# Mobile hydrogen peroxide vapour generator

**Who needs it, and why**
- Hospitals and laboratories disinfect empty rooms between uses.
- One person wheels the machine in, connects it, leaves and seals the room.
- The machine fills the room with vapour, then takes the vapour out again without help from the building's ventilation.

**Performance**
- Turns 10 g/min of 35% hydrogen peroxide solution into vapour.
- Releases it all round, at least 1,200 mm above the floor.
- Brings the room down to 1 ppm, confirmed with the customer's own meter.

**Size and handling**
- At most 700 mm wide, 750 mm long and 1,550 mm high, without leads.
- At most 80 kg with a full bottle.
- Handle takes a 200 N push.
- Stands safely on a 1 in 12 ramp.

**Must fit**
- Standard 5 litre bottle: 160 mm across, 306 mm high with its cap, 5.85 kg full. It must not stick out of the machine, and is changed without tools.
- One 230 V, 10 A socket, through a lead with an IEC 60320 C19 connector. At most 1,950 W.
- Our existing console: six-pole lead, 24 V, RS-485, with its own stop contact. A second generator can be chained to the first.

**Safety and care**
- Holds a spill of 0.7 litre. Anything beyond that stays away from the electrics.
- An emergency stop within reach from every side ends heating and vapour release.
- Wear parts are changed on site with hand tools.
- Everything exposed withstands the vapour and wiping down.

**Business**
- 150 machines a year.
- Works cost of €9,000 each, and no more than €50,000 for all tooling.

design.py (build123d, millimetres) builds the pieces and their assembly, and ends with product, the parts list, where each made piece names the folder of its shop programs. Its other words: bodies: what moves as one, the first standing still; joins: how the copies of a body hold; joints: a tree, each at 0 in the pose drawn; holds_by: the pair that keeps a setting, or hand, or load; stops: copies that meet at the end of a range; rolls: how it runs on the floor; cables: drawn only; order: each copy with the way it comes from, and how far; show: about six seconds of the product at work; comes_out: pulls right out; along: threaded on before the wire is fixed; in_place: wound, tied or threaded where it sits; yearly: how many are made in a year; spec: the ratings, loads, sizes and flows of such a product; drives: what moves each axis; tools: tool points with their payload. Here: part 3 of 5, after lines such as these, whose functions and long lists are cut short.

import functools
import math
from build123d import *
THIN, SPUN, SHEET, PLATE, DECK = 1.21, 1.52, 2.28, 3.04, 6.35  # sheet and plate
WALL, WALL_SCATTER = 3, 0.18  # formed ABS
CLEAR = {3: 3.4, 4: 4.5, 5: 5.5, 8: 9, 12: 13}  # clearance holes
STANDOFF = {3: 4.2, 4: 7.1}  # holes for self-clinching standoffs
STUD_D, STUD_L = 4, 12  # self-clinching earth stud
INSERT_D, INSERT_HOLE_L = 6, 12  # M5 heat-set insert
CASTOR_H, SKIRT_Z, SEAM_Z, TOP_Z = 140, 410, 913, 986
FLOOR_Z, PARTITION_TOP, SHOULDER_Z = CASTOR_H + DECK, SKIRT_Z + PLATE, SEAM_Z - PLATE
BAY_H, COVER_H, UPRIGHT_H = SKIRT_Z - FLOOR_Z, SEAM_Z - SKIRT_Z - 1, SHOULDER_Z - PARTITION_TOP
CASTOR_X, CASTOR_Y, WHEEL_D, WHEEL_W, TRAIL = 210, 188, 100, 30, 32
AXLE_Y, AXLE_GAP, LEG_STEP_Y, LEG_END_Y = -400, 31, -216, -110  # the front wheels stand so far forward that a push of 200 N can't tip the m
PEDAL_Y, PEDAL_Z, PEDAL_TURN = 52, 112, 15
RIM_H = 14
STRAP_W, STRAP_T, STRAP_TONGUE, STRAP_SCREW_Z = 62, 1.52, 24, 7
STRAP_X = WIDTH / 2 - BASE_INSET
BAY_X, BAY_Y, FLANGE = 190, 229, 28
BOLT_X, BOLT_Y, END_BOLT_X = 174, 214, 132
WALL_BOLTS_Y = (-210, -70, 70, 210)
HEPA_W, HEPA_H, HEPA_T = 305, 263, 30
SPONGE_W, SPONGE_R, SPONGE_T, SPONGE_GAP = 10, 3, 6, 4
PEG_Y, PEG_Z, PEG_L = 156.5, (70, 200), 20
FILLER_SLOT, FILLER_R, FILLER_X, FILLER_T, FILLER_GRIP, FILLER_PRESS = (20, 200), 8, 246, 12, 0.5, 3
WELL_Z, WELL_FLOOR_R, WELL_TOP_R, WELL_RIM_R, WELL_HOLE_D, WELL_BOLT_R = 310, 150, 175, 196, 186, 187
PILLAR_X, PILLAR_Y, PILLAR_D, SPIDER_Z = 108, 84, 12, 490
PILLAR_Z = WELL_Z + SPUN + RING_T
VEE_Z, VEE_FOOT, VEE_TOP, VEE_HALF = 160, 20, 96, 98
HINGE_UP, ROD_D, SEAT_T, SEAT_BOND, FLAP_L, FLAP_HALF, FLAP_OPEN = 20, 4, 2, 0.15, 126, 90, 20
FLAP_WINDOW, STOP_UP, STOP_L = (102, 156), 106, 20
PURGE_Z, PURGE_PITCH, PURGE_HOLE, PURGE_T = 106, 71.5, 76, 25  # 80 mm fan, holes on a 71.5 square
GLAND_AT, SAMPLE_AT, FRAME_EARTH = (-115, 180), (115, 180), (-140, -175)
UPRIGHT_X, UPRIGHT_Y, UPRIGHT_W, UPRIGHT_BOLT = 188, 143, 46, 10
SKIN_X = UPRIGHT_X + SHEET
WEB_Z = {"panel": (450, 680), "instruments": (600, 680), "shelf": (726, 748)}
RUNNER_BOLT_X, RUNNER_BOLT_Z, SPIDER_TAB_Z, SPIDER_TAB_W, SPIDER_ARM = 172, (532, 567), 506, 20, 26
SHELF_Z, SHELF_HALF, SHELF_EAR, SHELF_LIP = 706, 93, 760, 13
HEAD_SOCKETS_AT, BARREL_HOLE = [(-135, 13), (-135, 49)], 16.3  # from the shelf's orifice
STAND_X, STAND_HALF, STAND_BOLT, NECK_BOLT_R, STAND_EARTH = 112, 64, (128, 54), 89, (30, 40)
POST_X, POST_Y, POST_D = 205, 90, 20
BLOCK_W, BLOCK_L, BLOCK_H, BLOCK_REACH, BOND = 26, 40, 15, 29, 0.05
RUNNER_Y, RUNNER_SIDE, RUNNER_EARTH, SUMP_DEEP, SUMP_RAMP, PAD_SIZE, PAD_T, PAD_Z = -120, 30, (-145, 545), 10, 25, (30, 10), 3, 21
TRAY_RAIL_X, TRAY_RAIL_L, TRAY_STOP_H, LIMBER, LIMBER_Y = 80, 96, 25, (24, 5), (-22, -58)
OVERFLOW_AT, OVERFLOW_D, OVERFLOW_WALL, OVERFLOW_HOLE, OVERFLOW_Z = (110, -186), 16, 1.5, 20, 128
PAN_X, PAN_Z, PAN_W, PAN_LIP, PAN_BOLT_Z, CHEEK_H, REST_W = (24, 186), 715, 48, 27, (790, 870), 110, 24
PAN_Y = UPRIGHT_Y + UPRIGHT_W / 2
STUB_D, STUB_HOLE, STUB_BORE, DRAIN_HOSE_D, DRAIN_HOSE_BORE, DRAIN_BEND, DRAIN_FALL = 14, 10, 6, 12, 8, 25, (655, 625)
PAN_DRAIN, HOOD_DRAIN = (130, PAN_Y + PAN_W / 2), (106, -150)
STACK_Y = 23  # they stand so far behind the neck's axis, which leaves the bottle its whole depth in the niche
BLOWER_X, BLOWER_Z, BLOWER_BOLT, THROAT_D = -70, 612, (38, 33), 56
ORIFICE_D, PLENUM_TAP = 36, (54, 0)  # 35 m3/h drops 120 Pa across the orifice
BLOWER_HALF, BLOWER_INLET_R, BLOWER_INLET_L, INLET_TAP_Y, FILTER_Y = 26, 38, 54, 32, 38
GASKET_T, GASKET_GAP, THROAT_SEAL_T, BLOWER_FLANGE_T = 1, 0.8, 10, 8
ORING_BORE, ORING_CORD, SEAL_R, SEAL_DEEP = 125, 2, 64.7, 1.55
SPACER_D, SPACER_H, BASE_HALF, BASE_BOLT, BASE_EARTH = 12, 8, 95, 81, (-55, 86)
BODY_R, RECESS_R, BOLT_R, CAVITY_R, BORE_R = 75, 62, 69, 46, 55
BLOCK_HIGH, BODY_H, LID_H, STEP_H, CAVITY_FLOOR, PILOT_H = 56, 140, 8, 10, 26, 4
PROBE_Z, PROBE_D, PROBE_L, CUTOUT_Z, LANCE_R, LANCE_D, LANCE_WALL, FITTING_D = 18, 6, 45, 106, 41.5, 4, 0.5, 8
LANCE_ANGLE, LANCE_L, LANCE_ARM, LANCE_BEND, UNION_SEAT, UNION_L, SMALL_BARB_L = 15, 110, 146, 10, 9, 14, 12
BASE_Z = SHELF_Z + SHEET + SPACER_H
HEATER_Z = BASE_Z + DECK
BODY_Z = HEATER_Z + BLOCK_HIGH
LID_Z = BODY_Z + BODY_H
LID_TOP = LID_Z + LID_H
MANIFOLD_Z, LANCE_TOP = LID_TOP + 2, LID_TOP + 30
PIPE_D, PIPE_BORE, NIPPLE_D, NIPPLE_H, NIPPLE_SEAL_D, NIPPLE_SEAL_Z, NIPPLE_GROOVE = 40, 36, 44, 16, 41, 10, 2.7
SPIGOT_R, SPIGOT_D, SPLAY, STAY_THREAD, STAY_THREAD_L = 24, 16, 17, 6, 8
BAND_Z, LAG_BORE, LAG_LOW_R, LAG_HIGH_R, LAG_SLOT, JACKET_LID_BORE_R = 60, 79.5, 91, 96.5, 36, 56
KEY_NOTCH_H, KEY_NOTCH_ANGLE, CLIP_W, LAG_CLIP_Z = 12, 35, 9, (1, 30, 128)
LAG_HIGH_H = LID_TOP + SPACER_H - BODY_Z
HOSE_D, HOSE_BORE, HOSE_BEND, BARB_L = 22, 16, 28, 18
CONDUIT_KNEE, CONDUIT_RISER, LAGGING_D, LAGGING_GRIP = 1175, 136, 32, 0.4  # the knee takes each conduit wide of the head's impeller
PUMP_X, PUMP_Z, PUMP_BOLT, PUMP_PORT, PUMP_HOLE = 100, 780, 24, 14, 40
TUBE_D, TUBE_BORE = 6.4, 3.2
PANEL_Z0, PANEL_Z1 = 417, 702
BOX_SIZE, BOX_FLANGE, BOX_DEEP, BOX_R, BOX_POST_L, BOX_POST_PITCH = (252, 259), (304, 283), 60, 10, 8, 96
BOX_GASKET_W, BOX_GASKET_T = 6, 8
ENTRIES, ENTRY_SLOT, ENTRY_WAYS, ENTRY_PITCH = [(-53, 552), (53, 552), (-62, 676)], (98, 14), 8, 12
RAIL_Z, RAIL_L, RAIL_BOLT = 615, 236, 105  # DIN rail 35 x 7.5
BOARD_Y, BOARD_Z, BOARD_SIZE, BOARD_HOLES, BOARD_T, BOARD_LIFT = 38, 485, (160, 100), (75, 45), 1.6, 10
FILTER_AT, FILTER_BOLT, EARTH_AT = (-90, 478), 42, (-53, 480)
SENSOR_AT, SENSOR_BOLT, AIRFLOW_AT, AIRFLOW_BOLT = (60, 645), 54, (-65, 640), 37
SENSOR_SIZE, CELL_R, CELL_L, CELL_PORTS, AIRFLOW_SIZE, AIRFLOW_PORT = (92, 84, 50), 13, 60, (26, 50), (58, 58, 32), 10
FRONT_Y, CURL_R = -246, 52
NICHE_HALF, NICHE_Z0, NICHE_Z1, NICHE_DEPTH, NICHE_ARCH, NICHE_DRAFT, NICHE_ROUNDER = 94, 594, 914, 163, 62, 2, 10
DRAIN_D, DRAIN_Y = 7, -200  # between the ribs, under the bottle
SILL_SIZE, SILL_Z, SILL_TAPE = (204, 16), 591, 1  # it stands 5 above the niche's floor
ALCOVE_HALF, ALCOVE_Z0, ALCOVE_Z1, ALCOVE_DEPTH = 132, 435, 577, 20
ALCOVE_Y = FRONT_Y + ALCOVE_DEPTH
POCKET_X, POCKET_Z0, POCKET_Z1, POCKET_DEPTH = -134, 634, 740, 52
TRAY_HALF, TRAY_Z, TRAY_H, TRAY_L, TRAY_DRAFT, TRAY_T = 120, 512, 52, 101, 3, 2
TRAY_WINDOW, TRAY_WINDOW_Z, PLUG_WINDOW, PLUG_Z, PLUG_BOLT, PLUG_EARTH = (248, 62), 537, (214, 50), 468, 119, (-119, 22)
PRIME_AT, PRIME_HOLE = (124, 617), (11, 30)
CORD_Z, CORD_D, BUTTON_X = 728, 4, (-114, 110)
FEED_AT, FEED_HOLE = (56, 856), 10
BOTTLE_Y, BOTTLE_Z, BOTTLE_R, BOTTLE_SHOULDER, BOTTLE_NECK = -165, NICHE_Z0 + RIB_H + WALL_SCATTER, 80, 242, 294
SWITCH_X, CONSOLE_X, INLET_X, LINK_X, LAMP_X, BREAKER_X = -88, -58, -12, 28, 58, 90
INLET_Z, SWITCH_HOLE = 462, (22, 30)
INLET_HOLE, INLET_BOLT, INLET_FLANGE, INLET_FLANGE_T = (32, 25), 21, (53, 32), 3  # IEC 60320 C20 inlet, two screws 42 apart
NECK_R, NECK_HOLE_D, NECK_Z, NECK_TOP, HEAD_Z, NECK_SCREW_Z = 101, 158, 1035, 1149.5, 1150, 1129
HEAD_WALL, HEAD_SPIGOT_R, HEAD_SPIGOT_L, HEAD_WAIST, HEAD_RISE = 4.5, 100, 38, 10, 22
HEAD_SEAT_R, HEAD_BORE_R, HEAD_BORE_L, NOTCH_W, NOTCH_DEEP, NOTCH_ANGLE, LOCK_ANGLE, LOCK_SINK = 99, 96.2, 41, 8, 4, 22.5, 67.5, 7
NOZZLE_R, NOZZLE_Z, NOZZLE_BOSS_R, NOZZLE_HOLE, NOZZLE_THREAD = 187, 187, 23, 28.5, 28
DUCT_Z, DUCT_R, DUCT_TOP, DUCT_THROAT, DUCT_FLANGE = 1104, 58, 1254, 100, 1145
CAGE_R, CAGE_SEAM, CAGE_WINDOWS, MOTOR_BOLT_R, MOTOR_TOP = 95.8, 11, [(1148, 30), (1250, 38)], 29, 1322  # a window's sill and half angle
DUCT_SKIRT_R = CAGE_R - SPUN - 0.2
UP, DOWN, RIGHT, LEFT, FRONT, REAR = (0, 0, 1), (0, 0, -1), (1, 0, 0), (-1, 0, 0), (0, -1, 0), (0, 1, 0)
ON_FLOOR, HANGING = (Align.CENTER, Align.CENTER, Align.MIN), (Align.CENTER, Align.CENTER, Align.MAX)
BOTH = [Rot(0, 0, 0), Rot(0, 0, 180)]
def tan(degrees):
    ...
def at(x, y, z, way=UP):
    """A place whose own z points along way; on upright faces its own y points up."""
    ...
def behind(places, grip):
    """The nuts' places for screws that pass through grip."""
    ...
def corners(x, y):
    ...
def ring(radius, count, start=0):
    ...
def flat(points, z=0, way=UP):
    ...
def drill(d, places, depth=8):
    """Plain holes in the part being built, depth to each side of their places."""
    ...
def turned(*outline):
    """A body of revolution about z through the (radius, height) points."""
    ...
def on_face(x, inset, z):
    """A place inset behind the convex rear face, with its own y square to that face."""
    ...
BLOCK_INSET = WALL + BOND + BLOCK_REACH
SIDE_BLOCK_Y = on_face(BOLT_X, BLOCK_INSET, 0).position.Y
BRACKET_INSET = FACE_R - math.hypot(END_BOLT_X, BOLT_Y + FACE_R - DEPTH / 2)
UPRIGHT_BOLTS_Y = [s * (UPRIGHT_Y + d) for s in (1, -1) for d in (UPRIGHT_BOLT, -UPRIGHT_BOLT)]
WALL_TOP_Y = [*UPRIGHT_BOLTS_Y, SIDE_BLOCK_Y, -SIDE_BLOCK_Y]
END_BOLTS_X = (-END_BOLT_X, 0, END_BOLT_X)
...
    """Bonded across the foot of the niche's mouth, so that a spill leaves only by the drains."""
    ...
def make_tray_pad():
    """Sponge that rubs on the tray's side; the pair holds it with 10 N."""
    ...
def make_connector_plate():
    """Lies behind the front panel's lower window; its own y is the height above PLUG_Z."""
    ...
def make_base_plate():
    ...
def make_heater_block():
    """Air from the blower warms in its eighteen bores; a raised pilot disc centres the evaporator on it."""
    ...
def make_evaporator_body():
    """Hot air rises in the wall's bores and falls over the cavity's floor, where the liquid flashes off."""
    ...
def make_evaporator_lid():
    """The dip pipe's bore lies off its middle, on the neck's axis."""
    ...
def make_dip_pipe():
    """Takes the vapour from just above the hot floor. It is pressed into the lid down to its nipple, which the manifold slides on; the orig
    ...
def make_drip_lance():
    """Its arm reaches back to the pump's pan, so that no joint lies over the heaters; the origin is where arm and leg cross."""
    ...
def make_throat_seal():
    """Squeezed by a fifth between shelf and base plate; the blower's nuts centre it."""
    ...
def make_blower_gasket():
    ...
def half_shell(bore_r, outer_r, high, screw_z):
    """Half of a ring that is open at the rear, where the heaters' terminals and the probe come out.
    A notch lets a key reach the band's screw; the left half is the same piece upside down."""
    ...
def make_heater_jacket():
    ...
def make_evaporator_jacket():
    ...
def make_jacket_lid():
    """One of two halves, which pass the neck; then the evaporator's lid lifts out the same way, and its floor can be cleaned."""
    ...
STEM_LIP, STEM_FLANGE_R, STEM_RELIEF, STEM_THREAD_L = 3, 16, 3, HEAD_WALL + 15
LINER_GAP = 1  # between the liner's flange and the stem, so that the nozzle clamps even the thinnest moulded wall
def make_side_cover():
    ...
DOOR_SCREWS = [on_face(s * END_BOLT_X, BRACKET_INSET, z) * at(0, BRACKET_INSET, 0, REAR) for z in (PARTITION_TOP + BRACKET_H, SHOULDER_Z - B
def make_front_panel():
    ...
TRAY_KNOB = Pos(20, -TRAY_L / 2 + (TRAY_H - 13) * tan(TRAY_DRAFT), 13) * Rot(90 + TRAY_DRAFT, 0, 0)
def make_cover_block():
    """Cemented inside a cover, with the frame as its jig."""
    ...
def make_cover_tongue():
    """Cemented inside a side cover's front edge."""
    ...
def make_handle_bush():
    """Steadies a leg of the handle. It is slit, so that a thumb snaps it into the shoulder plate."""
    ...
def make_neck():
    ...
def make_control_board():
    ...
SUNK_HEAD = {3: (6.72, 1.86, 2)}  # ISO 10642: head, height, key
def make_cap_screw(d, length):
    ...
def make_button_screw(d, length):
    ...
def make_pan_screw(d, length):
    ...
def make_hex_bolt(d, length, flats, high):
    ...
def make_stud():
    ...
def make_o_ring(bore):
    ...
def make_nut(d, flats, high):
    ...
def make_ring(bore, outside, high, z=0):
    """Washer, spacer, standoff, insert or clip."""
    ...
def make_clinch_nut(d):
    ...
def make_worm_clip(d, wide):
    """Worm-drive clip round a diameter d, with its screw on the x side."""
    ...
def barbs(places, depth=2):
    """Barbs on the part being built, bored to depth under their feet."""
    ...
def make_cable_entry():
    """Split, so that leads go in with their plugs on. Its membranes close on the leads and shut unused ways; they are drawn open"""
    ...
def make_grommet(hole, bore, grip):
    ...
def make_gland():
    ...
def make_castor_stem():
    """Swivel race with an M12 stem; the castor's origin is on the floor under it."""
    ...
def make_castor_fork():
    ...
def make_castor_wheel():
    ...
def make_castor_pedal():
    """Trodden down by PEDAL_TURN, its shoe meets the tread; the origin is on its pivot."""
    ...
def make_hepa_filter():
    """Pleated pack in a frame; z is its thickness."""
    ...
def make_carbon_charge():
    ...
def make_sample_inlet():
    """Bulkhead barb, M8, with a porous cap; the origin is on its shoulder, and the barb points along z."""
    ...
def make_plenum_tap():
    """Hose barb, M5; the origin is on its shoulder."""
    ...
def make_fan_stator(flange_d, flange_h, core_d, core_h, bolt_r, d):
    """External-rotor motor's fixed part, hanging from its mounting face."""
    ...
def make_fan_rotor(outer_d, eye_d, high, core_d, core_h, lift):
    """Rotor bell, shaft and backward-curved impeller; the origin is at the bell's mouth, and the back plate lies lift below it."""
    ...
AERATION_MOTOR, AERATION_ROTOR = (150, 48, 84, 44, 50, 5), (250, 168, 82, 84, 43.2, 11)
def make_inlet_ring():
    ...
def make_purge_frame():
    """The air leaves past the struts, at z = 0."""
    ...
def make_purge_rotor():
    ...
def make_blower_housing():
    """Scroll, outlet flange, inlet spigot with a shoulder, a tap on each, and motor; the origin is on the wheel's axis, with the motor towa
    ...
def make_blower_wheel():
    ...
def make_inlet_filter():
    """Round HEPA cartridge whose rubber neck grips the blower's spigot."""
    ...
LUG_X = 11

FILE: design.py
BAND_SCREW, BAND_STUD, BAND_STUD_L = at(LUG_X, BODY_R + 11, 0, RIGHT), at(-6.5, BODY_R + 26, 17), 8


def make_band_heater(high):
    """Mica band, slit at the rear between its two terminal lugs, with an earth stud welded to its sheath. The origin is in the middle of its height."""
    with BuildPart() as band:
        add(make_ring(2 * BODY_R, 2 * LAG_BORE, high, -high / 2))
        with Locations((0, BODY_R + 2, 0)):
            Box(2 * LUG_X, 32, 34, align=(Align.CENTER, Align.MIN, Align.CENTER))
        with Locations((0, BODY_R, 0)):
            Box(3, 80, high, mode=Mode.SUBTRACT)
        with Locations(BAND_STUD):
            Cylinder(STUD_D / 2, BAND_STUD_L, align=ON_FLOOR)
        drill(4, [BAND_SCREW], 2 * LUG_X)
        drill(CLEAR[4], [BAND_SCREW], LUG_X)
    return band.part


def make_probe():
    """M6, with a 4.8 sheath."""
    return turned((0, 1 - PROBE_L), (2.4, 1 - PROBE_L), (2.4, -8), (PROBE_D / 2, -8), (PROBE_D / 2, 0), (5, 0), (5, 30), (3, 36), (0, 36))


def make_lance_fitting():
    """Compression fitting, bored through; the origin is on the lid."""
    with BuildPart() as fitting:
        add(turned((0, -8), (FITTING_D / 2, -8), (FITTING_D / 2, 7), (0, 7)))
        add(make_nut(LANCE_D, 12, 5))
        with Locations((0, 0, 7)):
            add(make_nut(LANCE_D, 10, 10))
        Hole(LANCE_D / 2)
    return fitting.part


def make_lance_union():
    """Compression nut, body and hose barb; the origin is where the lance enters."""
    with BuildPart() as union:
        Cylinder(4, UNION_L, align=ON_FLOOR)
        add(make_nut(LANCE_D, 10, UNION_SEAT - 1))
        with Locations((0, 0, UNION_SEAT + 1)):
            add(make_nut(LANCE_D, 10, UNION_L - UNION_SEAT - 1))
        barbs([at(0, 0, UNION_L)], UNION_L)
        drill(LANCE_D, [at(0, 0, 0)], UNION_SEAT)
    return union.part


def make_cutout():
    with BuildPart() as cutout:
        add(turned((0, -6), (2, -6), (2, 0), (8, 0), (8, 14), (0, 14)))
        with Locations((4, 0, 14), (-4, 0, 14)):
            Box(0.8, 6.3, 10, align=ON_FLOOR)
    return cutout.part


def make_pump_body():
    """Head and gearmotor; the origin is on the mounting face, with the motor toward +z."""
    with BuildPart() as pump:
        with BuildSketch():
            RectangleRounded(62, 62, 8)
        extrude(amount=-28)
        Cylinder(18.5, 68, align=ON_FLOOR)
        barbs([at(s * PUMP_PORT, 31, -14, REAR) for s in (1, -1)], 14)
        with Locations((0, 0, -4)):
            Cylinder(21, 24, align=HANGING, mode=Mode.SUBTRACT)
        drill(6.1, [at(0, 0, -4)], 24)
        drill(4, flat(corners(PUMP_BOLT, PUMP_BOLT)), 10)
    return pump.part


def make_pump_rotor():
    """Its rollers pinch the pump's own tube shut against the track; that tube is not drawn"""
    with BuildPart() as rotor:
        add(turned((0, -26), (15, -26), (15, -24), (3, -24), (3, -7), (15, -7), (15, -4.2), (3, -4.2), (3, 19.8), (0, 19.8)))
        with Locations(*flat(ring(12.5, 3), -15.5)):
            Cylinder(5.8, 18)
    return rotor.part


def tube(path, d, bore):
    with BuildPart() as hose:
        with BuildSketch(Plane(path @ 0, z_dir=path % 0)):
            Circle(d / 2)
            if bore:
                Circle(bore / 2, mode=Mode.SUBTRACT)
        sweep(path=path)
    return hose.part


STEM_X = NOZZLE_R - HEAD_WALL


def conduit_path(first, last):
    """From so far along a spigot, up the neck, to last along a nozzle's stem; the origin is under the manifold."""
    start, knee, z = (SPIGOTS[0] * Pos(0, 0, first)).position, CONDUIT_KNEE - MANIFOLD_Z, HEAD_Z + NOZZLE_Z - MANIFOLD_Z
    knee_r = start.X + (knee - start.Z) * tan(SPLAY)
    with BuildLine() as path:
        FilletPolyline(start, (knee_r, 0, knee), (CONDUIT_RISER, 0, knee + (CONDUIT_RISER - knee_r) / tan(2 * SPLAY)), (CONDUIT_RISER, 0, z), (STEM_X + last, 0, z), radius=HOSE_BEND)
    return path.wire()


def make_conduit():
    return tube(conduit_path(3.5, STEM_THREAD_L - 0.5), HOSE_D, HOSE_BORE)


def make_conduit_sleeve():
    """Lags a conduit from its clip to the nozzle's stem. At 30 m3/h and 10 g/min the wall stays at 58 C or more, and the dew point is under 50 C."""
    return tube(conduit_path(BARB_L + 1, -STEM_LIP - 0.5), LAGGING_D, HOSE_D - LAGGING_GRIP)


PUMP = at(PUMP_X, PAN_Y + SHEET, PUMP_Z, FRONT)
PORT_Y, PORT_Z = PAN_Y + SHEET + 14, PUMP_Z + 32
LANCE = STACK * Pos(*LANCE_AT, LANCE_TOP) * Rot(0, 0, 90)
UNION = LANCE * at(LANCE_ARM - UNION_SEAT, 0, 0, RIGHT)
CAP_Z, CAP_R = BOTTLE_Z + BOTTLE_NECK - 20, 35
CAP_SOCKET, COUPLING_L, ELBOW = at(0, -CAP_R - 12, 25, FRONT), 10, 6
COUPLING = Pos(0, BOTTLE_Y, CAP_Z) * CAP_SOCKET
TUBE_ENDS = [COUPLING * at(ELBOW + 1, 0, ELBOW, RIGHT), at(PUMP_X + PUMP_PORT, PORT_Y, PORT_Z), at(PUMP_X - PUMP_PORT, PORT_Y, PORT_Z), UNION * Pos(0, 0, UNION_L + 1)]
STUBS = [at(*PAN_DRAIN, PAN_Z, DOWN), at(*HOOD_DRAIN, CHUTE_Z)]


def make_suction_tube():
    """One length from the bottle to the pump, round the evaporator."""
    start, end, (x, z), behind_niche, wide = TUBE_ENDS[0].position, TUBE_ENDS[1].position, FEED_AT, FRONT_Y + NICHE_DEPTH + 16, LAG_HIGH_R + 34
    with BuildLine() as path:
        FilletPolyline(start, start + (32, 0, 0), (x + 6, start.Y + 18, z + 12), (x, BOTTLE_Y + 30, z), (x, behind_niche, z), (wide, behind_niche + 30, z), (wide, PAN_Y - 70, z),
                       (end.X, PAN_Y - 25, z), (end.X, end.Y, z), end, radius=12)
    return tube(path.wire(), TUBE_D, TUBE_BORE)


def make_delivery_tube():
    start, end, y = TUBE_ENDS[2].position, TUBE_ENDS[3].position, PAN_Y + PAN_W - 2
    with BuildLine() as path:
        FilletPolyline(start, start + (0, 0, 50), (end.X, y, end.Z - 40), (end.X, y, end.Z), end, radius=14)
    return tube(path.wire(), TUBE_D, TUBE_BORE)


def make_drain_hose():
    """Falls all the way from the pump's pan to the drip tray."""
    start, end = ((place * Pos(0, 0, 3.5)).position for place in STUBS)
    with BuildLine() as path:
        FilletPolyline(start, (*PAN_DRAIN, DRAIN_FALL[0]), (*HOOD_DRAIN, DRAIN_FALL[1]), end, radius=DRAIN_BEND)
    return tube(path.wire(), DRAIN_HOSE_D, DRAIN_HOSE_BORE)


def make_bottle(radius, high, neck_r, shoulder):
    """Drawn full to its shoulder, with room for a dip tube."""
    with BuildPart() as bottle:
        with BuildSketch(Plane.XZ) as side:
            Polygon((0, 0), (0.45 * radius, 0), (radius, 2), (radius, shoulder), (neck_r, high - 0.8 * neck_r), (neck_r, high), (0, high), align=None)
            fillet(side.vertices().group_by(Axis.X)[-1].sort_by(Axis.Y)[0], 0.2 * radius)
            fillet(side.vertices().group_by(Axis.X)[-1].sort_by(Axis.Y)[-1], 0.45 * radius)
        revolve(axis=Axis.Z)
        drill(1.5 * neck_r, [at(0, 0, high)], high - shoulder)
        drill(10, [at(0, 0, high)], high - 2)
    return bottle.part


def make_pickup_cap():
    """Vented 60 mm screw cap with a dip tube, and the socket of a valved quick coupling in its side."""
    port = CAP_SOCKET.position.Z
    with BuildPart() as cap:
        add(turned((0, 32), (CAP_R - 3, 32), (CAP_R, 29), (CAP_R, 0), (30, 0), (30, 20), (3, 20), (3, 26 - BOTTLE_NECK), (0, 26 - BOTTLE_NECK)))
        with Locations(CAP_SOCKET):
            Cylinder(6, 15, align=HANGING)
            add(turned((0, 0), (4.05, 0), (4.05, -2.1), (3.5, -2.1), (3.5, -3.9), (4.05, -3.9), (4.05, -COUPLING_L), (0, -COUPLING_L)), mode=Mode.SUBTRACT)
            Cylinder(1.2, -CAP_SOCKET.position.Y, align=HANGING, mode=Mode.SUBTRACT)
        with Locations((0, 0, port + 1.5)):
            Cylinder(1.6, BOTTLE_NECK + 2, align=HANGING, mode=Mode.SUBTRACT)
        drill(1.5, [at(0, 15, port)])
    return cap.part


def make_tube_coupling():
    """Elbow plug that latches and swivels in the cap."""
    with BuildPart() as plug:
        add(turned((0, 0.1 - COUPLING_L), (3.2, 0.1 - COUPLING_L), (4, 2 - COUPLING_L), (4, -4), (3.4, -4), (3.4, -2), (4, -2), (4, 0), (ELBOW, 0), (ELBOW, 2 * ELBOW), (0, 2 * ELBOW)))
        barbs([at(ELBOW, 0, ELBOW, RIGHT)], ELBOW)
        drill(3, [at(0, 0, -COUPLING_L)], COUPLING_L + ELBOW + 2)
    return plug.part


def make_lacing_button():
    return turned((0, -9), (2, -9), (2, 0), (5, 0), (5, 2), (3, 3), (3, 8), (7, 9), (7, 11), (5, 13), (0, 13))


CORD_ENDS = [(x, FRONT_Y + y - 5.5) for x, y in zip(BUTTON_X, (POCKET_DEPTH, 0))]
EYE_R, EYE_CORD_R, LOOP_L = 5.3, 2.3, 13  # both ends lie round their button's neck; the right one is a long loop


def make_bottle_cord():
    """Shock cord round the bottle, stretched by a third to 25 N. Its left eye stays on its button; the loop on the right lifts over the other's head."""
    eye, bight = [Vector(x, y - BOTTLE_Y) for x, y in CORD_ENDS]
    r, ends = BOTTLE_R + CORD_D / 2, [eye + (EYE_R + 0.2, 0), bight - (LOOP_L + EYE_R + 0.2, 0)]
    touch = [end.normalized().rotate(Axis.Z, s * math.degrees(math.acos(r / end.length))) * r for end, s in zip(ends, (1, -1))]
    with BuildLine() as path:
        Line(ends[0], touch[0])
        ThreePointArc(touch[0], (touch[0] + touch[1]).normalized() * r, touch[1])
        Line(touch[1], ends[1])
    with BuildSketch(Plane.XZ.offset(-bight.Y)) as loop:
        with Locations((bight.X - LOOP_L / 2, 0)):
            SlotCenterToCenter(LOOP_L, 2 * EYE_R)
    with BuildPart() as cord:
        add([tube(path.wire(), CORD_D - 0.2, 0), tube(loop.sketch.wire(), 2 * EYE_CORD_R, 0)])
        with Locations(at(*eye, FRONT)):
            Torus(EYE_R, EYE_CORD_R)
    return cord.part


def make_rocker(hole, deep, grip, rim):
    """Rocker switch that snaps into a panel; the panel's face is z = 0."""
    w, h = hole
    with BuildPart() as part:
        with BuildSketch():
            RectangleRounded(w - 0.2, h - 0.2, 1.8)
        extrude(amount=-deep)
        Box(w + 2 * rim, h + 2 * rim, 2, align=ON_FLOOR)
        for s in (1, -1):
            with BuildSketch(Plane.YZ):
                Polygon((s * (h / 2 - 0.5), -grip - 0.1), (s * (h / 2 + 0.5), -grip - 0.1), (s * (h / 2 - 0.5), -grip - 7), align=None)
            extrude(amount=w / 4, both=True)
        with Locations(*[(x, 0, -deep) for x in (-w / 4, w / 4)]):
            Box(0.8, 6.3, 9, align=HANGING)
        with BuildSketch(Plane.YZ):
            Polygon((2 - h / 2, 2), (h / 2 - 2, 2), (h / 2 - 2, 7), (0, 4), (2 - h / 2, 3.5), align=None)
        extrude(amount=w / 2 - 2, both=True)
    return part.part


COUPLER = (28, 20, 18)

def make_mains_inlet():
    """The panel's face is z = 0."""
    (w, h), deep = INLET_HOLE, 24
    with BuildPart() as inlet:
        with BuildSketch():
            RectangleRounded(w - 0.2, h - 0.2, 1.8)
        extrude(amount=-deep)
        with BuildSketch():
            RectangleRounded(*INLET_FLANGE, 8)
        extrude(amount=INLET_FLANGE_T)
        with Locations(*[(x, 0, -deep) for x in (-w / 4, w / 4)]):
            Box(0.8, 6.3, 9, align=HANGING)
        with Locations((0, 0, INLET_FLANGE_T)):
            Box(*COUPLER, align=HANGING, mode=Mode.SUBTRACT)
        drill(CLEAR[3], flat([(s * INLET_BOLT, 0) for s in (1, -1)]))
    return inlet.part


def make_mains_plug():
    """IEC 60320 C19 connector, moulded on its lead."""
    with BuildPart() as plug:
        Box(*COUPLER, align=HANGING)
        for z, size in ((0, (34, 26)), (24, (40, 28)), (48, (22, 20))):
            with BuildSketch(Plane.XY.offset(z)):
                RectangleRounded(*size, 5)
        loft(ruled=True)
        Cylinder(7.5, 66, align=ON_FLOOR)
    return plug.part


def make_panel_round(head_d, head_h, deep, bore=0):
    """Socket, lamp or breaker on an M16 x 1.5 barrel."""
    with BuildPart() as part:
        add(turned((0, -deep), (6.5, -deep), (6.5, -14), (8, -14), (8, 0), (head_d / 2, 0), (head_d / 2, head_h - 2), (head_d / 2 - 2, head_h), (0, head_h)))
        if bore:
            drill(bore, [at(0, 0, head_h)], 10)
    return part.part


def make_round_plug():
    return turned((0, -10), (6, -10), (6, 0), (10, 0), (10, 12), (8, 14), (8, 30), (4, 42), (0, 42))


def make_stop_switch():
    """The origin is on the crown; M22 x 1.5 barrel, with two normally closed contacts under it."""
    with BuildPart() as switch:
        add(turned((0, -34), (9.5, -34), (9.5, -16), (11, -16), (11, 0), (15, 0), (15, 3), (12, 6), (0, 6)))
        drill(16.1, [at(0, 0, 6)], 16)
    return switch.part


def make_stop_button():
    with BuildPart() as button:
        with BuildSketch(Plane.XZ):
            with BuildLine():
                Polyline((0, 21), (0, -6), (8, -6), (8, 11), (24, 15), (24, 17))
                RadiusArc((24, 17), (0, 21), -80)
            make_face()
        revolve(axis=Axis.Z)
    return button.part


def make_din_rail():
    """EN 60715 top hat, 35 x 7.5."""
    with BuildPart() as rail:
        with BuildSketch(Plane.YZ):
            Polygon((-13.5, 0), (13.5, 0), (13.5, 6.5), (17.5, 6.5), (17.5, 7.5), (12.5, 7.5), (12.5, 1), (-12.5, 1), (-12.5, 7.5), (-17.5, 7.5), (-17.5, 6.5), (-13.5, 6.5), align=None)
        extrude(amount=RAIL_L / 2, both=True)
        drill(CLEAR[4], flat([(y, 0) for y, _ in RAIL_BOLTS]))
    return rail.part


def make_rail_device(wide, deep, high=90):
    """Modular housing with terminal ledges above and below, clipped over the rail."""
    half = high / 2
    with BuildPart() as device:
        with BuildSketch(Plane.YZ):
            side = [(17.55, 7.5), (17.55, 6.4), (17, 6.4), (17.9, 3.5), (half, 3.5), (half, deep - 16), (22.5, deep - 16), (22.5, deep)]
            Polygon(*side, *[(-y, z) for y, z in side[::-1]], align=None)
        extrude(amount=wide / 2, both=True)
    return device.part


def make_lugged_box(size, reach):
    """Housing on two fixing lugs along x."""
    with BuildPart() as box:
        with BuildSketch():
            RectangleRounded(size[0], size[1], 6)
        extrude(amount=size[2])
        with BuildSketch():
            SlotCenterToCenter(2 * reach, 14)
        extrude(amount=2)
        drill(CLEAR[4], flat([(reach, 0), (-reach, 0)]))
    return box.part


CELL_BARBS = [at(0, -SENSOR_SIZE[1] / 2 - down, SENSOR_SIZE[2] / 2 - CELL_R, DOWN) for down in CELL_PORTS]
AIRFLOW_BARBS = [at(s * AIRFLOW_PORT, -AIRFLOW_SIZE[1] / 2, AIRFLOW_SIZE[2] / 2, FRONT) for s in (1, -1)]


def make_vapour_sensor():
    """Its probe is shut in a flow cell, and sees only the room air that the sample hoses lead past it."""
    with BuildPart() as sensor:
        add(make_lugged_box(SENSOR_SIZE, SENSOR_BOLT))
        with Locations(at(0, -SENSOR_SIZE[1] / 2, SENSOR_SIZE[2] / 2, FRONT)):
            Cylinder(CELL_R, CELL_L, align=ON_FLOOR)
        barbs(CELL_BARBS, CELL_R)
        with Locations(*[at(0, -SENSOR_SIZE[1] / 2 - CELL_L + 3, SENSOR_SIZE[2] / 2, REAR)]):
            Cylinder(CELL_R - 3, CELL_L - 6, align=ON_FLOOR, mode=Mode.SUBTRACT)
    return sensor.part


def make_airflow_switch():
    with BuildPart() as switch:
        add(make_lugged_box(AIRFLOW_SIZE, AIRFLOW_BOLT))
        barbs(AIRFLOW_BARBS)
    return switch.part


# ---- Where the copies stand ----


def on_both(*places):
    return [turn * place for turn in BOTH for place in places]


def on_stack(points, z, way=UP):
    return [STACK * place for place in flat(points, z, way)]


def on_left(points, out=0):
    return [at(-SKIN_X - out, y, z, LEFT) for y, z in points]


def on_right(points, out=0):
    return [at(SKIN_X + out, y, z, RIGHT) for y, z in points]


def on_front(points, out=0):
    return [at(x, FRONT_Y - out, z, FRONT) for x, z in points]


def web_screws(name, side):
    return side([(s * UPRIGHT_Y, z) for s in (1, -1) for z in WEB_Z[name]])


CASTORS = [Pos(s * CASTOR_X, CASTOR_Y, 0) for s in (1, -1)]
BRAKED = (0, 1)
FRONT_WHEELS = [at(s * CASTOR_X, AXLE_Y, WHEEL_D / 2, RIGHT) for s in (1, -1)]
WHEEL_LEGS = [place * Pos(0, 0, s * (AXLE_GAP + DECK) / 2) for place in FRONT_WHEELS for s in (1, -1)]
FRONT_AXLES = [at(s * (CASTOR_X + AXLE_GAP / 2 + DECK), AXLE_Y, WHEEL_D / 2, side) for s, side in ((1, RIGHT), (-1, LEFT))]
WHEELS = [place * at(0, TRAIL, WHEEL_D / 2, RIGHT) for place in CASTORS]
PEDALS = [CASTORS[k] * Pos(0, PEDAL_Y, PEDAL_Z) for k in BRAKED]
SIDE_FEET = on_both(*flat([(BOLT_X, y) for y in WALL_BOLTS_Y], CASTOR_H, DOWN))
END_FEET = on_both(*flat([(x, BOLT_Y) for x in END_BOLTS_X], CASTOR_H, DOWN))
FILTER_WALL_NUTS = on_both(*flat([(BOLT_X, y) for y in WALL_BOLTS_Y], FLOOR_Z + SHEET), *flat([(BOLT_X, y) for y in WALL_TOP_Y], SKIRT_Z - SHEET, DOWN))
END_WALL_NUTS = on_both(*flat([(x, BOLT_Y) for x in END_BOLTS_X], FLOOR_Z + SHEET), *flat([(x, BOLT_Y) for x in END_BOLTS_X], SKIRT_Z - SHEET, DOWN))
PEGS = on_both(*[at(BAY_X - SHEET, s * PEG_Y, FLOOR_Z + z, RIGHT) for s in (1, -1) for z in PEG_Z])
BEDS = on_both(Pos(0, 0, FLOOR_Z))
HEPA = at(BAY_X + SPONGE_GAP, 0, FLOOR_Z + HEPA_H / 2, RIGHT)
GLANDS = [GLAND_AT, SAMPLE_AT]
STRAP_SCREWS = on_both(at(STRAP_X + STRAP_T, 0, CASTOR_H - RIM_H + STRAP_SCREW_Z, RIGHT))
WELL_SCREWS = flat(WELL_BOLTS, PARTITION_TOP + SPUN)
FLAPS = [Pos(0, 0, VEE_Z) * turn * HINGE for turn in BOTH]
FLAP_BUSHES = [flap * at(0, y, 0, way) for flap in FLAPS for y, way in ((VEE_HALF, FRONT), (-VEE_HALF, REAR))]
FLAP_STOPS = [at(s * FLAP_STOP.X, -VEE_HALF - SHEET, VEE_Z + FLAP_STOP.Z, REAR) for s in (1, -1)]
PURGE = at(0, VEE_HALF + SHEET + PURGE_T, VEE_Z + PURGE_Z, FRONT)  # it blows out of the flap housing
PURGE_SCREWS = [PURGE * at(x, y, 0, DOWN) for x, y in corners(PURGE_PITCH / 2, PURGE_PITCH / 2)]
UPRIGHTS = on_both(*[Pos(UPRIGHT_X, s * UPRIGHT_Y, PARTITION_TOP) for s in (1, -1)])
UPRIGHT_FOOT_SCREWS = on_both(*flat([(BOLT_X, y) for y in UPRIGHT_BOLTS_Y], PARTITION_TOP + SHEET))
UPRIGHT_HEAD_SCREWS = on_both(*flat([(BOLT_X, y) for y in UPRIGHT_BOLTS_Y], SEAM_Z))
WEB_SCREWS = web_screws("shelf", on_left) + web_screws("shelf", on_right), web_screws("panel", on_left), web_screws("instruments", on_right)
TRAY_PADS = [at(s * RUNNER_HALF, ALCOVE_Y + 30, TRAY_Z + PAD_Z, way) for s, way in ((1, LEFT), (-1, RIGHT))]
RUNNER_SCREWS = [at(s * RUNNER_BOLT_X, RUNNER_Y + SHEET, z, REAR) for s in (1, -1) for z in RUNNER_BOLT_Z]
UPRIGHT_NUTS = behind([place for group in WEB_SCREWS for place in group] + RUNNER_SCREWS + PAN_SCREWS, 2 * SHEET) + behind(UPRIGHT_HEAD_SCREWS + SPIDER_TABS, PLATE + SHEET)
RUNNER = Pos(0, RUNNER_Y, TRAY_Z)
BLOWER = at(BLOWER_X, STACK_Y, BLOWER_Z, FRONT)
BLOWER_SCREWS = on_stack(corners(*BLOWER_BOLT), SHELF_Z - GASKET_GAP - BLOWER_FLANGE_T, DOWN)
BASE_BOLTS = corners(BASE_BOLT, BASE_BOLT)
BANDS = [Pos(0, STACK_Y, z) for z in (HEATER_Z + BLOCK_HIGH / 2, BODY_Z + BAND_Z)]
BODY_REAR = STACK_Y + BODY_R
TIE_WASHERS = on_stack(TIE_BOLTS, BASE_Z, DOWN)
LOW_SHELLS, HIGH_SHELLS = ([Pos(0, STACK_Y, z), Pos(0, STACK_Y, z + high) * Rot(0, 180, 0)] for z, high in ((HEATER_Z, BLOCK_HIGH), (BODY_Z, LAG_HIGH_H)))
LAG_CLIPS = [Pos(0, STACK_Y, z + up) * Rot(0, 0, 62) for z, up in zip((HEATER_Z, BODY_Z, BODY_Z), LAG_CLIP_Z)]
JACKET_LID_Z = LID_TOP + SPACER_H
SPIGOT_PLACES = [Pos(0, 0, MANIFOLD_Z) * place for place in SPIGOTS]
RAIL_DEVICES = {"Power supply": (-62, 105, 58), "Heater relay": (2, 18, 62), "Evaporator relay": (24, 18, 62), "Contactor": (54, 36, 62), "Terminal block": (96, 42, 46)}  # -y, wide, deep
RAIL = {name: on_left([(-y, RAIL_Z)])[0] for name, (y, _, _) in RAIL_DEVICES.items()}
PANEL_SCREWS = on_left(RAIL_BOLTS, 1), on_left(FILTER_BOLTS, 2)
BOX = on_left([(0, BOX_Z)], BOX_POST_L - SHEET)[0]
SENSOR, AIRFLOW = on_right([SENSOR_AT, AIRFLOW_AT])
FAN_SOCKET, SIGNAL_SOCKET = on_stack(HEAD_SOCKETS_AT, SHELF_Z + SHEET)
STAND_SCREWS = flat(corners(*STAND_BOLT), SEAM_Z + PLATE)
NECK_SCREWS = flat(NECK_BOLTS, NECK_Z + SPUN)
BLOCK_Z = (PARTITION_TOP, SHOULDER_Z - BLOCK_H)
BLOCKS = [on_face(s * BOLT_X, BLOCK_INSET, z) for s in (1, -1) for z in BLOCK_Z] + [Pos(s * END_BOLT_X, -BOLT_Y, z) * Rot(0, 0, 180) for s in (1, -1) for z in BLOCK_Z]
BLOCK_WASHERS = [block * (at(0, 0, 0, DOWN) if k % 2 else at(0, 0, BLOCK_H)) for k, block in enumerate(BLOCKS)]
PARTITION_SCREWS = flat([(0, BOLT_Y), (0, -BOLT_Y), (BOLT_X, -SIDE_BLOCK_Y), (-BOLT_X, -SIDE_BLOCK_Y)], PARTITION_TOP)
BRACKETS = [on_face(s * END_BOLT_X, BRACKET_INSET, z) * Rot(0, turn, 0) for z, turn in ((PARTITION_TOP, 0), (SHOULDER_Z, 180)) for s in (1, -1)]
BRACKET_SCREWS = [place * Pos(0, 0, SHEET) for place in BRACKETS[:2]] + [place * Rot(0, 180, 0) * Pos(0, 0, PLATE) for place in BRACKETS[2:]]
BRACKET_NUTS = behind(DOOR_SCREWS, WALL + BOND + SHEET) + behind(BRACKET_SCREWS[2:], PLATE + SHEET)
POSTS = flat(corners(POST_X, POST_Y), SEAM_Z)
PLUG_SCREWS = on_front([(s * PLUG_BOLT, PLUG_Z) for s in (1, -1)], -ALCOVE_DEPTH)
ROUNDS = dict(zip(("Console socket", "Link socket", "Alarm lamp", "Breaker"), on_front([(x, PLUG_Z) for x in (CONSOLE_X, LINK_X, LAMP_X, BREAKER_X)], -ALCOVE_DEPTH - WALL)))
MAIN_SWITCH, INLET = on_front([(SWITCH_X, PLUG_Z), (INLET_X, INLET_Z)], -ALCOVE_DEPTH - WALL)
INLET_SCREWS = [INLET * Pos(s * INLET_BOLT, 0, INLET_FLANGE_T) for s in (1, -1)]
TRAY = Pos(0, ALCOVE_Y + TRAY_L / 2, TRAY_Z)
BUTTONS = [at(x, FRONT_Y + y, CORD_Z, FRONT) for x, y in zip(BUTTON_X, (POCKET_DEPTH, 0))] + [TRAY * TRAY_KNOB]
HEAD = Pos(0, 0, HEAD_Z)
STEMS = [HEAD * place * Pos(0, 0, -HEAD_WALL) for place in NOZZLES]
LINERS = [place * Pos(0, 0, STEM_THREAD_L + LINER_GAP) for place in STEMS]
HEAD_SCREWS, CAGE_SCREWS, LOCK_SCREWS = round_neck(NECK_R, NECK_SCREW_Z), cage_screws(CAGE_R), lock_screws(HEAD_SEAT_R - (LOCK_SINK - SUNK_HEAD[3][0]) / 2)
HEAD_NUTS = behind(round_neck(DUCT_SKIRT_R, NECK_SCREW_Z) + cage_screws(DUCT_SKIRT_R), SPUN + 0.08) + flat(STAY_BOLTS, DUCT_FLANGE)
LOCK_NUTS = behind(lock_screws(DUCT_SKIRT_R), SPUN + 0.06)
EARTHS = {"Electrical panel-1": (on_left([EARTH_AT])[0], SHEET), "Partition-1": (at(*FRAME_EARTH, PARTITION_TOP), PLATE), "Base plate-1": (STACK * at(*BASE_EARTH, HEATER_Z), DECK),
          "Neck stand-1": (at(-STAND_X, STAND_EARTH[0], SEAM_Z + STAND_EARTH[1], RIGHT), PLATE), "Tray runner-1": (at(RUNNER_EARTH[0], RUNNER_Y + SHEET, RUNNER_EARTH[1], REAR), SHEET),
          "Connector plate-1": (at(PLUG_EARTH[0], ALCOVE_Y + WALL + SHEET, PLUG_Z + PLUG_EARTH[1], REAR), SHEET)}  # the tag's place, and the sheet's thickness
EARTH_TAGS = [place for place, _ in EARTHS.values()] + [band * BAND_STUD for band in BANDS]

if __name__ == "__main__":
    clinch4, clinch5, spacer, fork, wheel, stem = make_clinch_nut(4), make_clinch_nut(5), make_ring(CLEAR[5], SPACER_D, SPACER_H), make_castor_fork(), make_castor_wheel(), make_castor_stem()
    cap = functools.cache(make_cap_screw)
    once = functools.cache(lambda make, *sizes: make(*sizes))
    assembly = Compound(children=[
        Pos(0, 0, CASTOR_H) * make_chassis_plate(),  # Chassis plate-1
        *[place * once(make_chassis_rim) for place in on_both(Pos(0, 0, CASTOR_H - RIM_H))],  # Chassis rim
        *[place * once(make_wheel_leg) for place in WHEEL_LEGS],  # Wheel leg
        *[place * clinch4 for place in behind(STRAP_SCREWS, STRAP_T + PLATE)],  # Rim nut
        *[place * stem for place in CASTORS],  # Castor stem
        *[place * fork for place in CASTORS],  # Castor fork
        *[place * wheel for place in WHEELS],  # Castor wheel
        *[place * once(make_castor_pedal) for place in PEDALS],  # Castor pedal
        *[place * Pos(0, 0, FLOOR_Z) * once(make_ring, 13, 24, 2.5) for place in CASTORS],  # Castor washer
        *[place * Pos(0, 0, FLOOR_Z + 2.5) * once(make_nut, 12, 18, 12) for place in CASTORS],  # Castor nut
        *[place * wheel for place in FRONT_WHEELS],  # Front wheel
        *[place * once(make_hex_bolt, 8, 60, 13, 5.3) for place in FRONT_AXLES],  # Front axle
        *[place * once(make_nut, 8, 13, 8) for place in behind(FRONT_AXLES, AXLE_GAP + 2 * DECK)],  # Axle nut
        Pos(*SAMPLE_AT, CASTOR_H) * make_sample_inlet(),  # Sample inlet-1
        Pos(*SAMPLE_AT, FLOOR_Z) * make_nut(8, 13, 4),  # Sample nut-1
        Pos(*OVERFLOW_AT, FLOOR_Z) * make_grommet(OVERFLOW_HOLE, OVERFLOW_D, DECK),  # Chassis grommet-1
        *[place * once(make_filter_wall) for place in BEDS],  # Filter wall
        *[place * clinch5 for place in FILTER_WALL_NUTS],  # Filter wall nut
        *[place * once(make_ring, 4, STANDOFF[4], PEG_L) for place in PEGS],  # Filter peg
        *[place * once(make_end_wall) for place in BEDS],  # End wall
        *[place * clinch5 for place in END_WALL_NUTS],  # End wall nut
        *[place * cap(5, 12) for place in SIDE_FEET + END_FEET],  # Wall screw
        *[place * once(make_hepa_filter) for place in on_both(HEPA)],  # HEPA filter
        *[place * once(make_filter_gasket) for place in on_both(*[HEPA * Pos(0, 0, z - SPONGE_T / 2) for z in (-SPONGE_GAP / 2, HEPA_T + SPONGE_GAP / 2)])],  # Filter gasket
        *[place * once(make_bed_tray) for place in BEDS],  # Bed tray
        *[place * once(make_bed_guard) for place in BEDS],  # Bed guard
        *[place * once(make_carbon_charge) for place in BEDS],  # Carbon charge
        *[place * Pos(FILLER_X, 0, BAY_H - FILLER_T) * once(make_filler_plug) for place in BEDS],  # Filler plug
        *[place * once(make_bed_strap) for place in on_both(at(STRAP_X, 0, CASTOR_H - RIM_H, RIGHT))],  # Bed strap
        *[place * once(make_button_screw, 4, 10) for place in STRAP_SCREWS],  # Strap screw
        Pos(0, 0, SKIRT_Z) * make_partition(),  # Partition-1
        *[place * clinch4 for place in behind(WELL_SCREWS, SPUN + PLATE)],  # Partition nut
        *[place * cap(5, 10) for place in PARTITION_SCREWS],  # Partition screw
        *[place * once(make_gland) for place in flat(GLANDS, PARTITION_TOP) + flat(HEAD_GLANDS, DUCT_FLANGE - SPUN, DOWN)],  # Gland
        *[place * once(make_nut, 12, 18, 6) for place in flat(GLANDS, SKIRT_Z, DOWN) + flat(HEAD_GLANDS, DUCT_FLANGE)],  # Gland nut
        Pos(*OVERFLOW_AT, PARTITION_TOP) * make_grommet(OVERFLOW_HOLE, OVERFLOW_D, PLATE),  # Partition grommet-1
        Pos(0, 0, WELL_Z) * make_well(),  # Well-1
        *[place * cap(4, 8) for place in WELL_SCREWS],  # Well screw
        Pos(0, 0, VEE_Z) * make_flap_housing(),  # Flap housing-1
        at(0, -VEE_HALF, VEE_Z, FRONT) * make_housing_front(),  # Housing front-1
        at(0, VEE_HALF, VEE_Z, REAR) * make_housing_rear(),  # Housing rear-1
        *[place * at(ROD_D / 2 + THIN, 0, FLAP_L / 2 + 2, RIGHT) * once(make_flap_seat) for place in FLAPS],  # Flap seat
        *[place * once(make_flap) for place in FLAPS],  # Flap
        *[place * Rot(90, 0, 0) * once(make_flap_rod) for place in FLAPS],  # Flap rod
        *[place * once(make_flap_bush) for place in FLAP_BUSHES],  # Flap bush
        *[place * once(make_ring, 4, STANDOFF[4], STOP_L) for place in FLAP_STOPS],  # Flap stop
        PURGE * make_purge_frame(),  # Purge fan-1
        PURGE * make_purge_rotor(),  # Purge rotor-1
        *[place * clinch4 for place in behind(PURGE_SCREWS, PURGE_T + SHEET)],  # Purge nut
        *[place * cap(4, 30) for place in PURGE_SCREWS],  # Purge screw
        Pos(0, 0, WELL_Z + SPUN) * make_inlet_ring(),  # Inlet ring-1
        *[place * once(make_fan_pillar) for place in flat(PILLARS, PILLAR_Z)],  # Fan pillar
        *[place * cap(5, 16) for place in flat(PILLARS, WELL_Z - SHEET, DOWN) + flat(PILLARS, SPIDER_Z + PLATE)],  # Pillar screw
        Pos(0, 0, SPIDER_Z) * make_fan_spider(),  # Fan spider-1
        Pos(0, 0, SPIDER_Z) * make_fan_stator(*AERATION_MOTOR),  # Aeration motor-1
        Pos(0, 0, SPIDER_Z - AERATION_MOTOR[1] - 1) * make_fan_rotor(*AERATION_ROTOR),  # Aeration impeller-1
        *[place * cap(5, 10) for place in flat(ring(AERATION_MOTOR[4], 4, 45), SPIDER_Z + PLATE)],  # Aeration screw
        *[place * once(make_upright) for place in UPRIGHTS],  # Upright
        *[place * clinch5 for place in UPRIGHT_NUTS],  # Upright nut
        *[place * once(make_hex_bolt, 5, 12, 8, 3.5) for place in UPRIGHT_FOOT_SCREWS],  # Foot screw
        *[place * cap(5, 10) for place in SPIDER_TABS],  # Spider screw
        RUNNER * make_tray_runner(),  # Tray runner-1
        RUNNER * make_tray_hood(),  # Tray hood-1
        *[RUNNER * at(s * TRAY_RAIL_X, 0, 0, RIGHT) * once(make_tray_rail) for s in (1, -1)],  # Tray rail
        Pos(*OVERFLOW_AT, OVERFLOW_Z) * make_overflow_pipe(),  # Overflow pipe-1
        *[place * once(make_tray_pad) for place in TRAY_PADS],  # Tray pad
        *[place * cap(5, 8) for place in RUNNER_SCREWS],  # Runner screw
        Pos(0, STACK_Y, SHELF_Z) * make_shelf(),  # Shelf-1
        *[place * clinch5 for place in on_stack(BASE_BOLTS, SHELF_Z, DOWN)],  # Shelf nut
        *[place * cap(5, 8) for place in WEB_SCREWS[0]],  # Shelf screw
        FAN_SOCKET * once(make_panel_round, 22, 6, 24, 12),  # Fan socket-1
        SIGNAL_SOCKET * once(make_panel_round, 22, 6, 24, 12),  # Signal socket-1
        Pos(0, STACK_Y, SHELF_Z - GASKET_T) * make_blower_gasket(),  # Blower gasket-1
        BLOWER * make_blower_housing(),  # Blower-1
        BLOWER * make_blower_wheel(),  # Blower wheel-1
        at(BLOWER_X, STACK_Y + FILTER_Y, BLOWER_Z, REAR) * make_inlet_filter(),  # Inlet filter-1
        *[place * clinch4 for place in on_stack(corners(*BLOWER_BOLT), SHELF_Z + SHEET)],  # Blower nut
        *[place * cap(4, 16) for place in BLOWER_SCREWS],  # Blower screw
        Pos(0, STACK_Y, SHELF_Z + SHEET - 1) * make_throat_seal(),  # Throat seal-1
        *[place * spacer for place in on_stack(BASE_BOLTS, SHELF_Z + SHEET) + on_stack(JACKET_BOLTS, LID_TOP)],  # Spacer
        Pos(0, STACK_Y, BASE_Z) * make_base_plate(),  # Base plate-1
        STACK * at(*PLENUM_TAP, BASE_Z, DOWN) * make_plenum_tap(),  # Plenum tap-1
        *[place * cap(5, 20) for place in on_stack(BASE_BOLTS, HEATER_Z)],  # Base screw
        *[Pos(0, STACK_Y, z + SEAL_DEEP / 2) * once(make_o_ring, ORING_BORE) for z in (HEATER_Z, BODY_Z, LID_Z - SEAL_DEEP)],  # O-ring
        Pos(0, STACK_Y, HEATER_Z) * make_heater_block(),  # Heater block-1
        BANDS[0] * make_band_heater(42),  # Air heater-1
        Pos(0, STACK_Y, BODY_Z) * make_evaporator_body(),  # Evaporator body-1
        BANDS[1] * make_band_heater(64),  # Evaporator heater-1
        *[place * BAND_SCREW * cap(4, 20) for place in BANDS],  # Band screw
        at(0, BODY_REAR, BODY_Z + PROBE_Z, REAR) * make_probe(),  # Probe-1
        at(0, BODY_REAR, BODY_Z + CUTOUT_Z, REAR) * make_cutout(),  # Cut-out-1
        *[place * once(make_ring, 5.3, 10, 0.6) for place in TIE_WASHERS],  # Tie washer
        *[place * Pos(0, 0, 0.6) * cap(5, 75) for place in TIE_WASHERS],  # Tie screw
        Pos(0, STACK_Y, LID_Z) * make_evaporator_lid(),  # Evaporator lid-1
        *[place * cap(5, 20) for place in on_stack(TIE_BOLTS, LID_TOP)],  # Lid screw
        Pos(0, 0, LID_TOP) * make_dip_pipe(),  # Dip pipe-1
        Pos(0, 0, LID_TOP + NIPPLE_SEAL_Z) * make_o_ring(NIPPLE_SEAL_D),  # Nipple seal-1
        LANCE * make_drip_lance(),  # Drip lance-1
        STACK * Pos(*LANCE_AT, LID_TOP) * make_lance_fitting(),  # Lance fitting-1
        UNION * make_lance_union(),  # Lance union-1
        *[place * once(half_shell, LAG_BORE, LAG_LOW_R - BOND, BLOCK_HIGH, BLOCK_HIGH / 2) for place in LOW_SHELLS],  # Heater lagging
        *[place * once(make_heater_jacket) for place in LOW_SHELLS],  # Heater jacket
        *[place * once(half_shell, LAG_BORE, LAG_HIGH_R - BOND, LAG_HIGH_H, BAND_Z) for place in HIGH_SHELLS],  # Evaporator lagging
        *[place * once(make_evaporator_jacket) for place in HIGH_SHELLS],  # Evaporator jacket
        LAG_CLIPS[0] * make_worm_clip(2 * (LAG_LOW_R + THIN), CLIP_W),  # Heater clip-1
        *[place * once(make_worm_clip, 2 * (LAG_HIGH_R + THIN), CLIP_W) for place in LAG_CLIPS[1:]],  # Evaporator clip
        *[STACK * place * once(make_jacket_lid) for place in on_both(Pos(0, 0, JACKET_LID_Z))],  # Jacket lid
        *[place * cap(5, 30) for place in on_stack(JACKET_BOLTS, JACKET_LID_Z + THIN)],  # Jacket screw
        at(-UPRIGHT_X, 0, PANEL_Z0, LEFT) * make_electrical_panel(),  # Electrical panel-1
        *[place * cap(5, 8) for place in WEB_SCREWS[1]],  # Panel screw
        *[place * clinch4 for place in behind(on_left(RAIL_BOLTS + FILTER_BOLTS), SHEET)],  # Panel nut
        on_left([(0, RAIL_Z)])[0] * make_din_rail(),  # DIN rail-1
        *[place * cap(4, 8) for place in PANEL_SCREWS[0] + PANEL_SCREWS[1]],  # Rail screw
        RAIL["Power supply"] * make_rail_device(*RAIL_DEVICES["Power supply"][1:]),  # Power supply-1
        RAIL["Heater relay"] * make_rail_device(*RAIL_DEVICES["Heater relay"][1:]),  # Heater relay-1
        RAIL["Evaporator relay"] * make_rail_device(*RAIL_DEVICES["Evaporator relay"][1:]),  # Heater relay-2
        RAIL["Contactor"] * make_rail_device(*RAIL_DEVICES["Contactor"][1:]),  # Contactor-1
        RAIL["Terminal block"] * make_rail_device(*RAIL_DEVICES["Terminal block"][1:]),  # Terminal block-1

        on_left([FILTER_AT])[0] * Rot(0, 0, 90) * make_lugged_box((68, 52, 36), FILTER_BOLT),  # Mains filter-1
        *[place * Pos(0, 0, -t) * once(make_stud) for place, t in EARTHS.values()],  # Earth stud
        *[place * once(make_ring, 4.3, 12, 1) for place in EARTH_TAGS],  # Earth tag
        *[place * Pos(0, 0, 1) * once(make_ring, 4.3, 8, 0.5) for place in EARTH_TAGS],  # Earth washer
        *[place * Pos(0, 0, 1.5) * once(make_nut, 4, 7, 3.2) for place in EARTH_TAGS],  # Earth nut
        *[place * once(make_ring, 3, STANDOFF[3], BOARD_LIFT) for place in on_left(BOARD_POSTS, -SHEET)],  # Board standoff
        on_left([(BOARD_Y, BOARD_Z)], BOARD_LIFT - SHEET)[0] * make_control_board(),  # Control board-1
        *[place * once(make_pan_screw, 3, 8) for place in on_left(BOARD_POSTS, BOARD_LIFT - SHEET + BOARD_T)],  # Board screw
        *[place * once(make_cable_entry) for place in on_left(ENTRIES)],  # Cable entry
        *[place * once(make_ring, 4, STANDOFF[4], BOX_POST_L) for place in on_left(BOX_POSTS, -SHEET)],  # Box standoff
        BOX * Pos(0, 0, (SHEET - BOX_POST_L - BOX_GASKET_T) / 2) * make_box_gasket(),  # Box gasket-1
        BOX * make_electrics_cover(),  # Electrics cover-1
        *[BOX * place * once(make_button_screw, 4, 8) for place in BOX_HOLES],  # Box screw
        at(UPRIGHT_X, 0, INSTRUMENT_Z0, RIGHT) * make_instrument_plate(),  # Instrument plate-1
        *[place * cap(5, 8) for place in WEB_SCREWS[2]],  # Instrument plate screw
        *[place * clinch4 for place in behind(on_right(INSTRUMENT_BOLTS), SHEET)],  # Instrument nut
        SENSOR * make_vapour_sensor(),  # Vapour sensor-1
        AIRFLOW * make_airflow_switch(),  # Airflow switch-1
        *[place * cap(4, 8) for place in on_right(INSTRUMENT_BOLTS, 2)],  # Instrument screw
        Pos(0, PAN_Y, PAN_Z) * make_pump_pan(),  # Pump pan-1
        *[at(x, PAN_Y, PAN_Z, RIGHT) * once(make_pan_cheek) for x in (PAN_X[1], PAN_X[0] - SHEET)],  # Pan cheek
        *[place * cap(5, 8) for place in PAN_SCREWS],  # Pan screw
        PAN_GROMMET * make_grommet(FEED_HOLE, TUBE_D, SHEET),  # Pan grommet-1
        *[place * once(make_drain_stub) for place in STUBS],  # Drain stub
        Location() * make_drain_hose(),  # Drain hose-1
        *[place * Pos(0, 0, 6) * once(make_worm_clip, DRAIN_HOSE_D - 0.6, CLIP_W) for place in STUBS],  # Drain clip
        PUMP * make_pump_body(),  # Pump-1
        PUMP * make_pump_rotor(),  # Pump rotor-1
        *[place * cap(4, 10) for place in PUMP_SCREWS],  # Pump screw
        Location() * make_suction_tube(),  # Suction tube-1
        Location() * make_delivery_tube(),  # Delivery tube-1
        *[place * once(make_ring, TUBE_D - 0.4, TUBE_D + 2, 5, 0.5) for place in TUBE_ENDS],  # Tube clip
        *[place * once(make_shoulder_plate) for place in (Pos(0, 0, SHOULDER_Z), Pos(0, 0, SEAM_Z) * Rot(0, 180, 0))],  # Shoulder plate
        *[place * clinch5 for place in behind(STAND_SCREWS, 2 * PLATE)],  # Shoulder nut
        *[place * once(make_handle_bush) for place in flat(HANDLE_FEET, SEAM_Z)],  # Handle bush
        *[place * cap(5, 10) for place in UPRIGHT_HEAD_SCREWS],  # Shoulder screw
        Pos(0, 0, SEAM_Z) * make_neck_stand(),  # Neck stand-1
        *[place * clinch5 for place in behind(NECK_SCREWS, SPUN + PLATE)],  # Stand nut
        *[place * cap(5, 10) for place in STAND_SCREWS],  # Stand screw
        Pos(0, 0, NECK_Z) * make_neck(),  # Neck-1
        *[place * cap(5, 8) for place in NECK_SCREWS],  # Neck screw
        *[place * once(make_side_cover) for place in on_both(Pos(0, 0, SKIRT_Z))],  # Side cover
        Pos(0, FRONT_Y, SKIRT_Z) * make_front_panel(),  # Front panel-1
        Pos(0, DRAIN_Y, CHUTE_Z) * make_drain_chute(),  # Drain chute-1
        on_front([(0, SILL_Z)])[0] * make_sill_tape(),  # Sill tape-1
        on_front([(0, SILL_Z)], SILL_TAPE)[0] * make_niche_sill(),  # Niche sill-1
        *[place * once(make_cover_block) for place in BLOCKS],  # Cover block
        *[place * once(make_ring, 5.3, 10, 1) for place in BLOCK_WASHERS],  # Block washer
        *[place * Pos(0, 0, 1) * cap(5, 25) for place in BLOCK_WASHERS],  # Block screw
        *[place * clinch5 for place in behind(BLOCK_WASHERS[1::2], BLOCK_H + PLATE)],  # Block nut
        *[place * once(make_cover_tongue) for place in TONGUES],  # Cover tongue
        *[place * once(make_ring, 5, INSERT_D, 8, -8) for place in TONGUE_INSERTS],  # Cover insert
        *[place * Pos(0, 0, WALL) * once(make_button_screw, 5, 10) for place in TONGUE_INSERTS],  # Tongue screw
        at(0, ALCOVE_Y + WALL + SHEET, PLUG_Z, FRONT) * make_connector_plate(),  # Connector plate-1
        *[place * clinch4 for place in behind(PLUG_SCREWS, WALL + SHEET)],  # Connector nut
        *[place * once(make_button_screw, 4, 10) for place in PLUG_SCREWS],  # Connector screw
        MAIN_SWITCH * make_rocker(SWITCH_HOLE, 24, SHEET, 1.5),  # Main switch-1
        INLET * make_mains_inlet(),  # Mains inlet-1
        *[place * once(make_clinch_nut, 3) for place in behind(INLET_SCREWS, INLET_FLANGE_T + SHEET)],  # Inlet nut
        *[place * once(make_pan_screw, 3, 8) for place in INLET_SCREWS],  # Inlet screw
        INLET * Pos(0, 0, INLET_FLANGE_T) * make_mains_plug(),  # Mains plug-1
        *[ROUNDS[name] * once(make_panel_round, 22, 6, 24, 12) for name in ("Console socket", "Link socket")],  # Data socket
        ROUNDS["Console socket"] * Pos(0, 0, 6) * once(make_round_plug),  # Console plug-1
        ROUNDS["Alarm lamp"] * make_panel_round(26, 8, 30),  # Alarm lamp-1
        ROUNDS["Breaker"] * make_panel_round(20, 12, 36),  # Breaker-1
        *[place * once(make_nut, 16, 19, 4) for place in behind([*ROUNDS.values(), FAN_SOCKET, SIGNAL_SOCKET], SHEET)],  # Barrel nut
        on_front([PRIME_AT])[0] * make_rocker(PRIME_HOLE, 18, WALL, 1.5),  # Prime switch-1
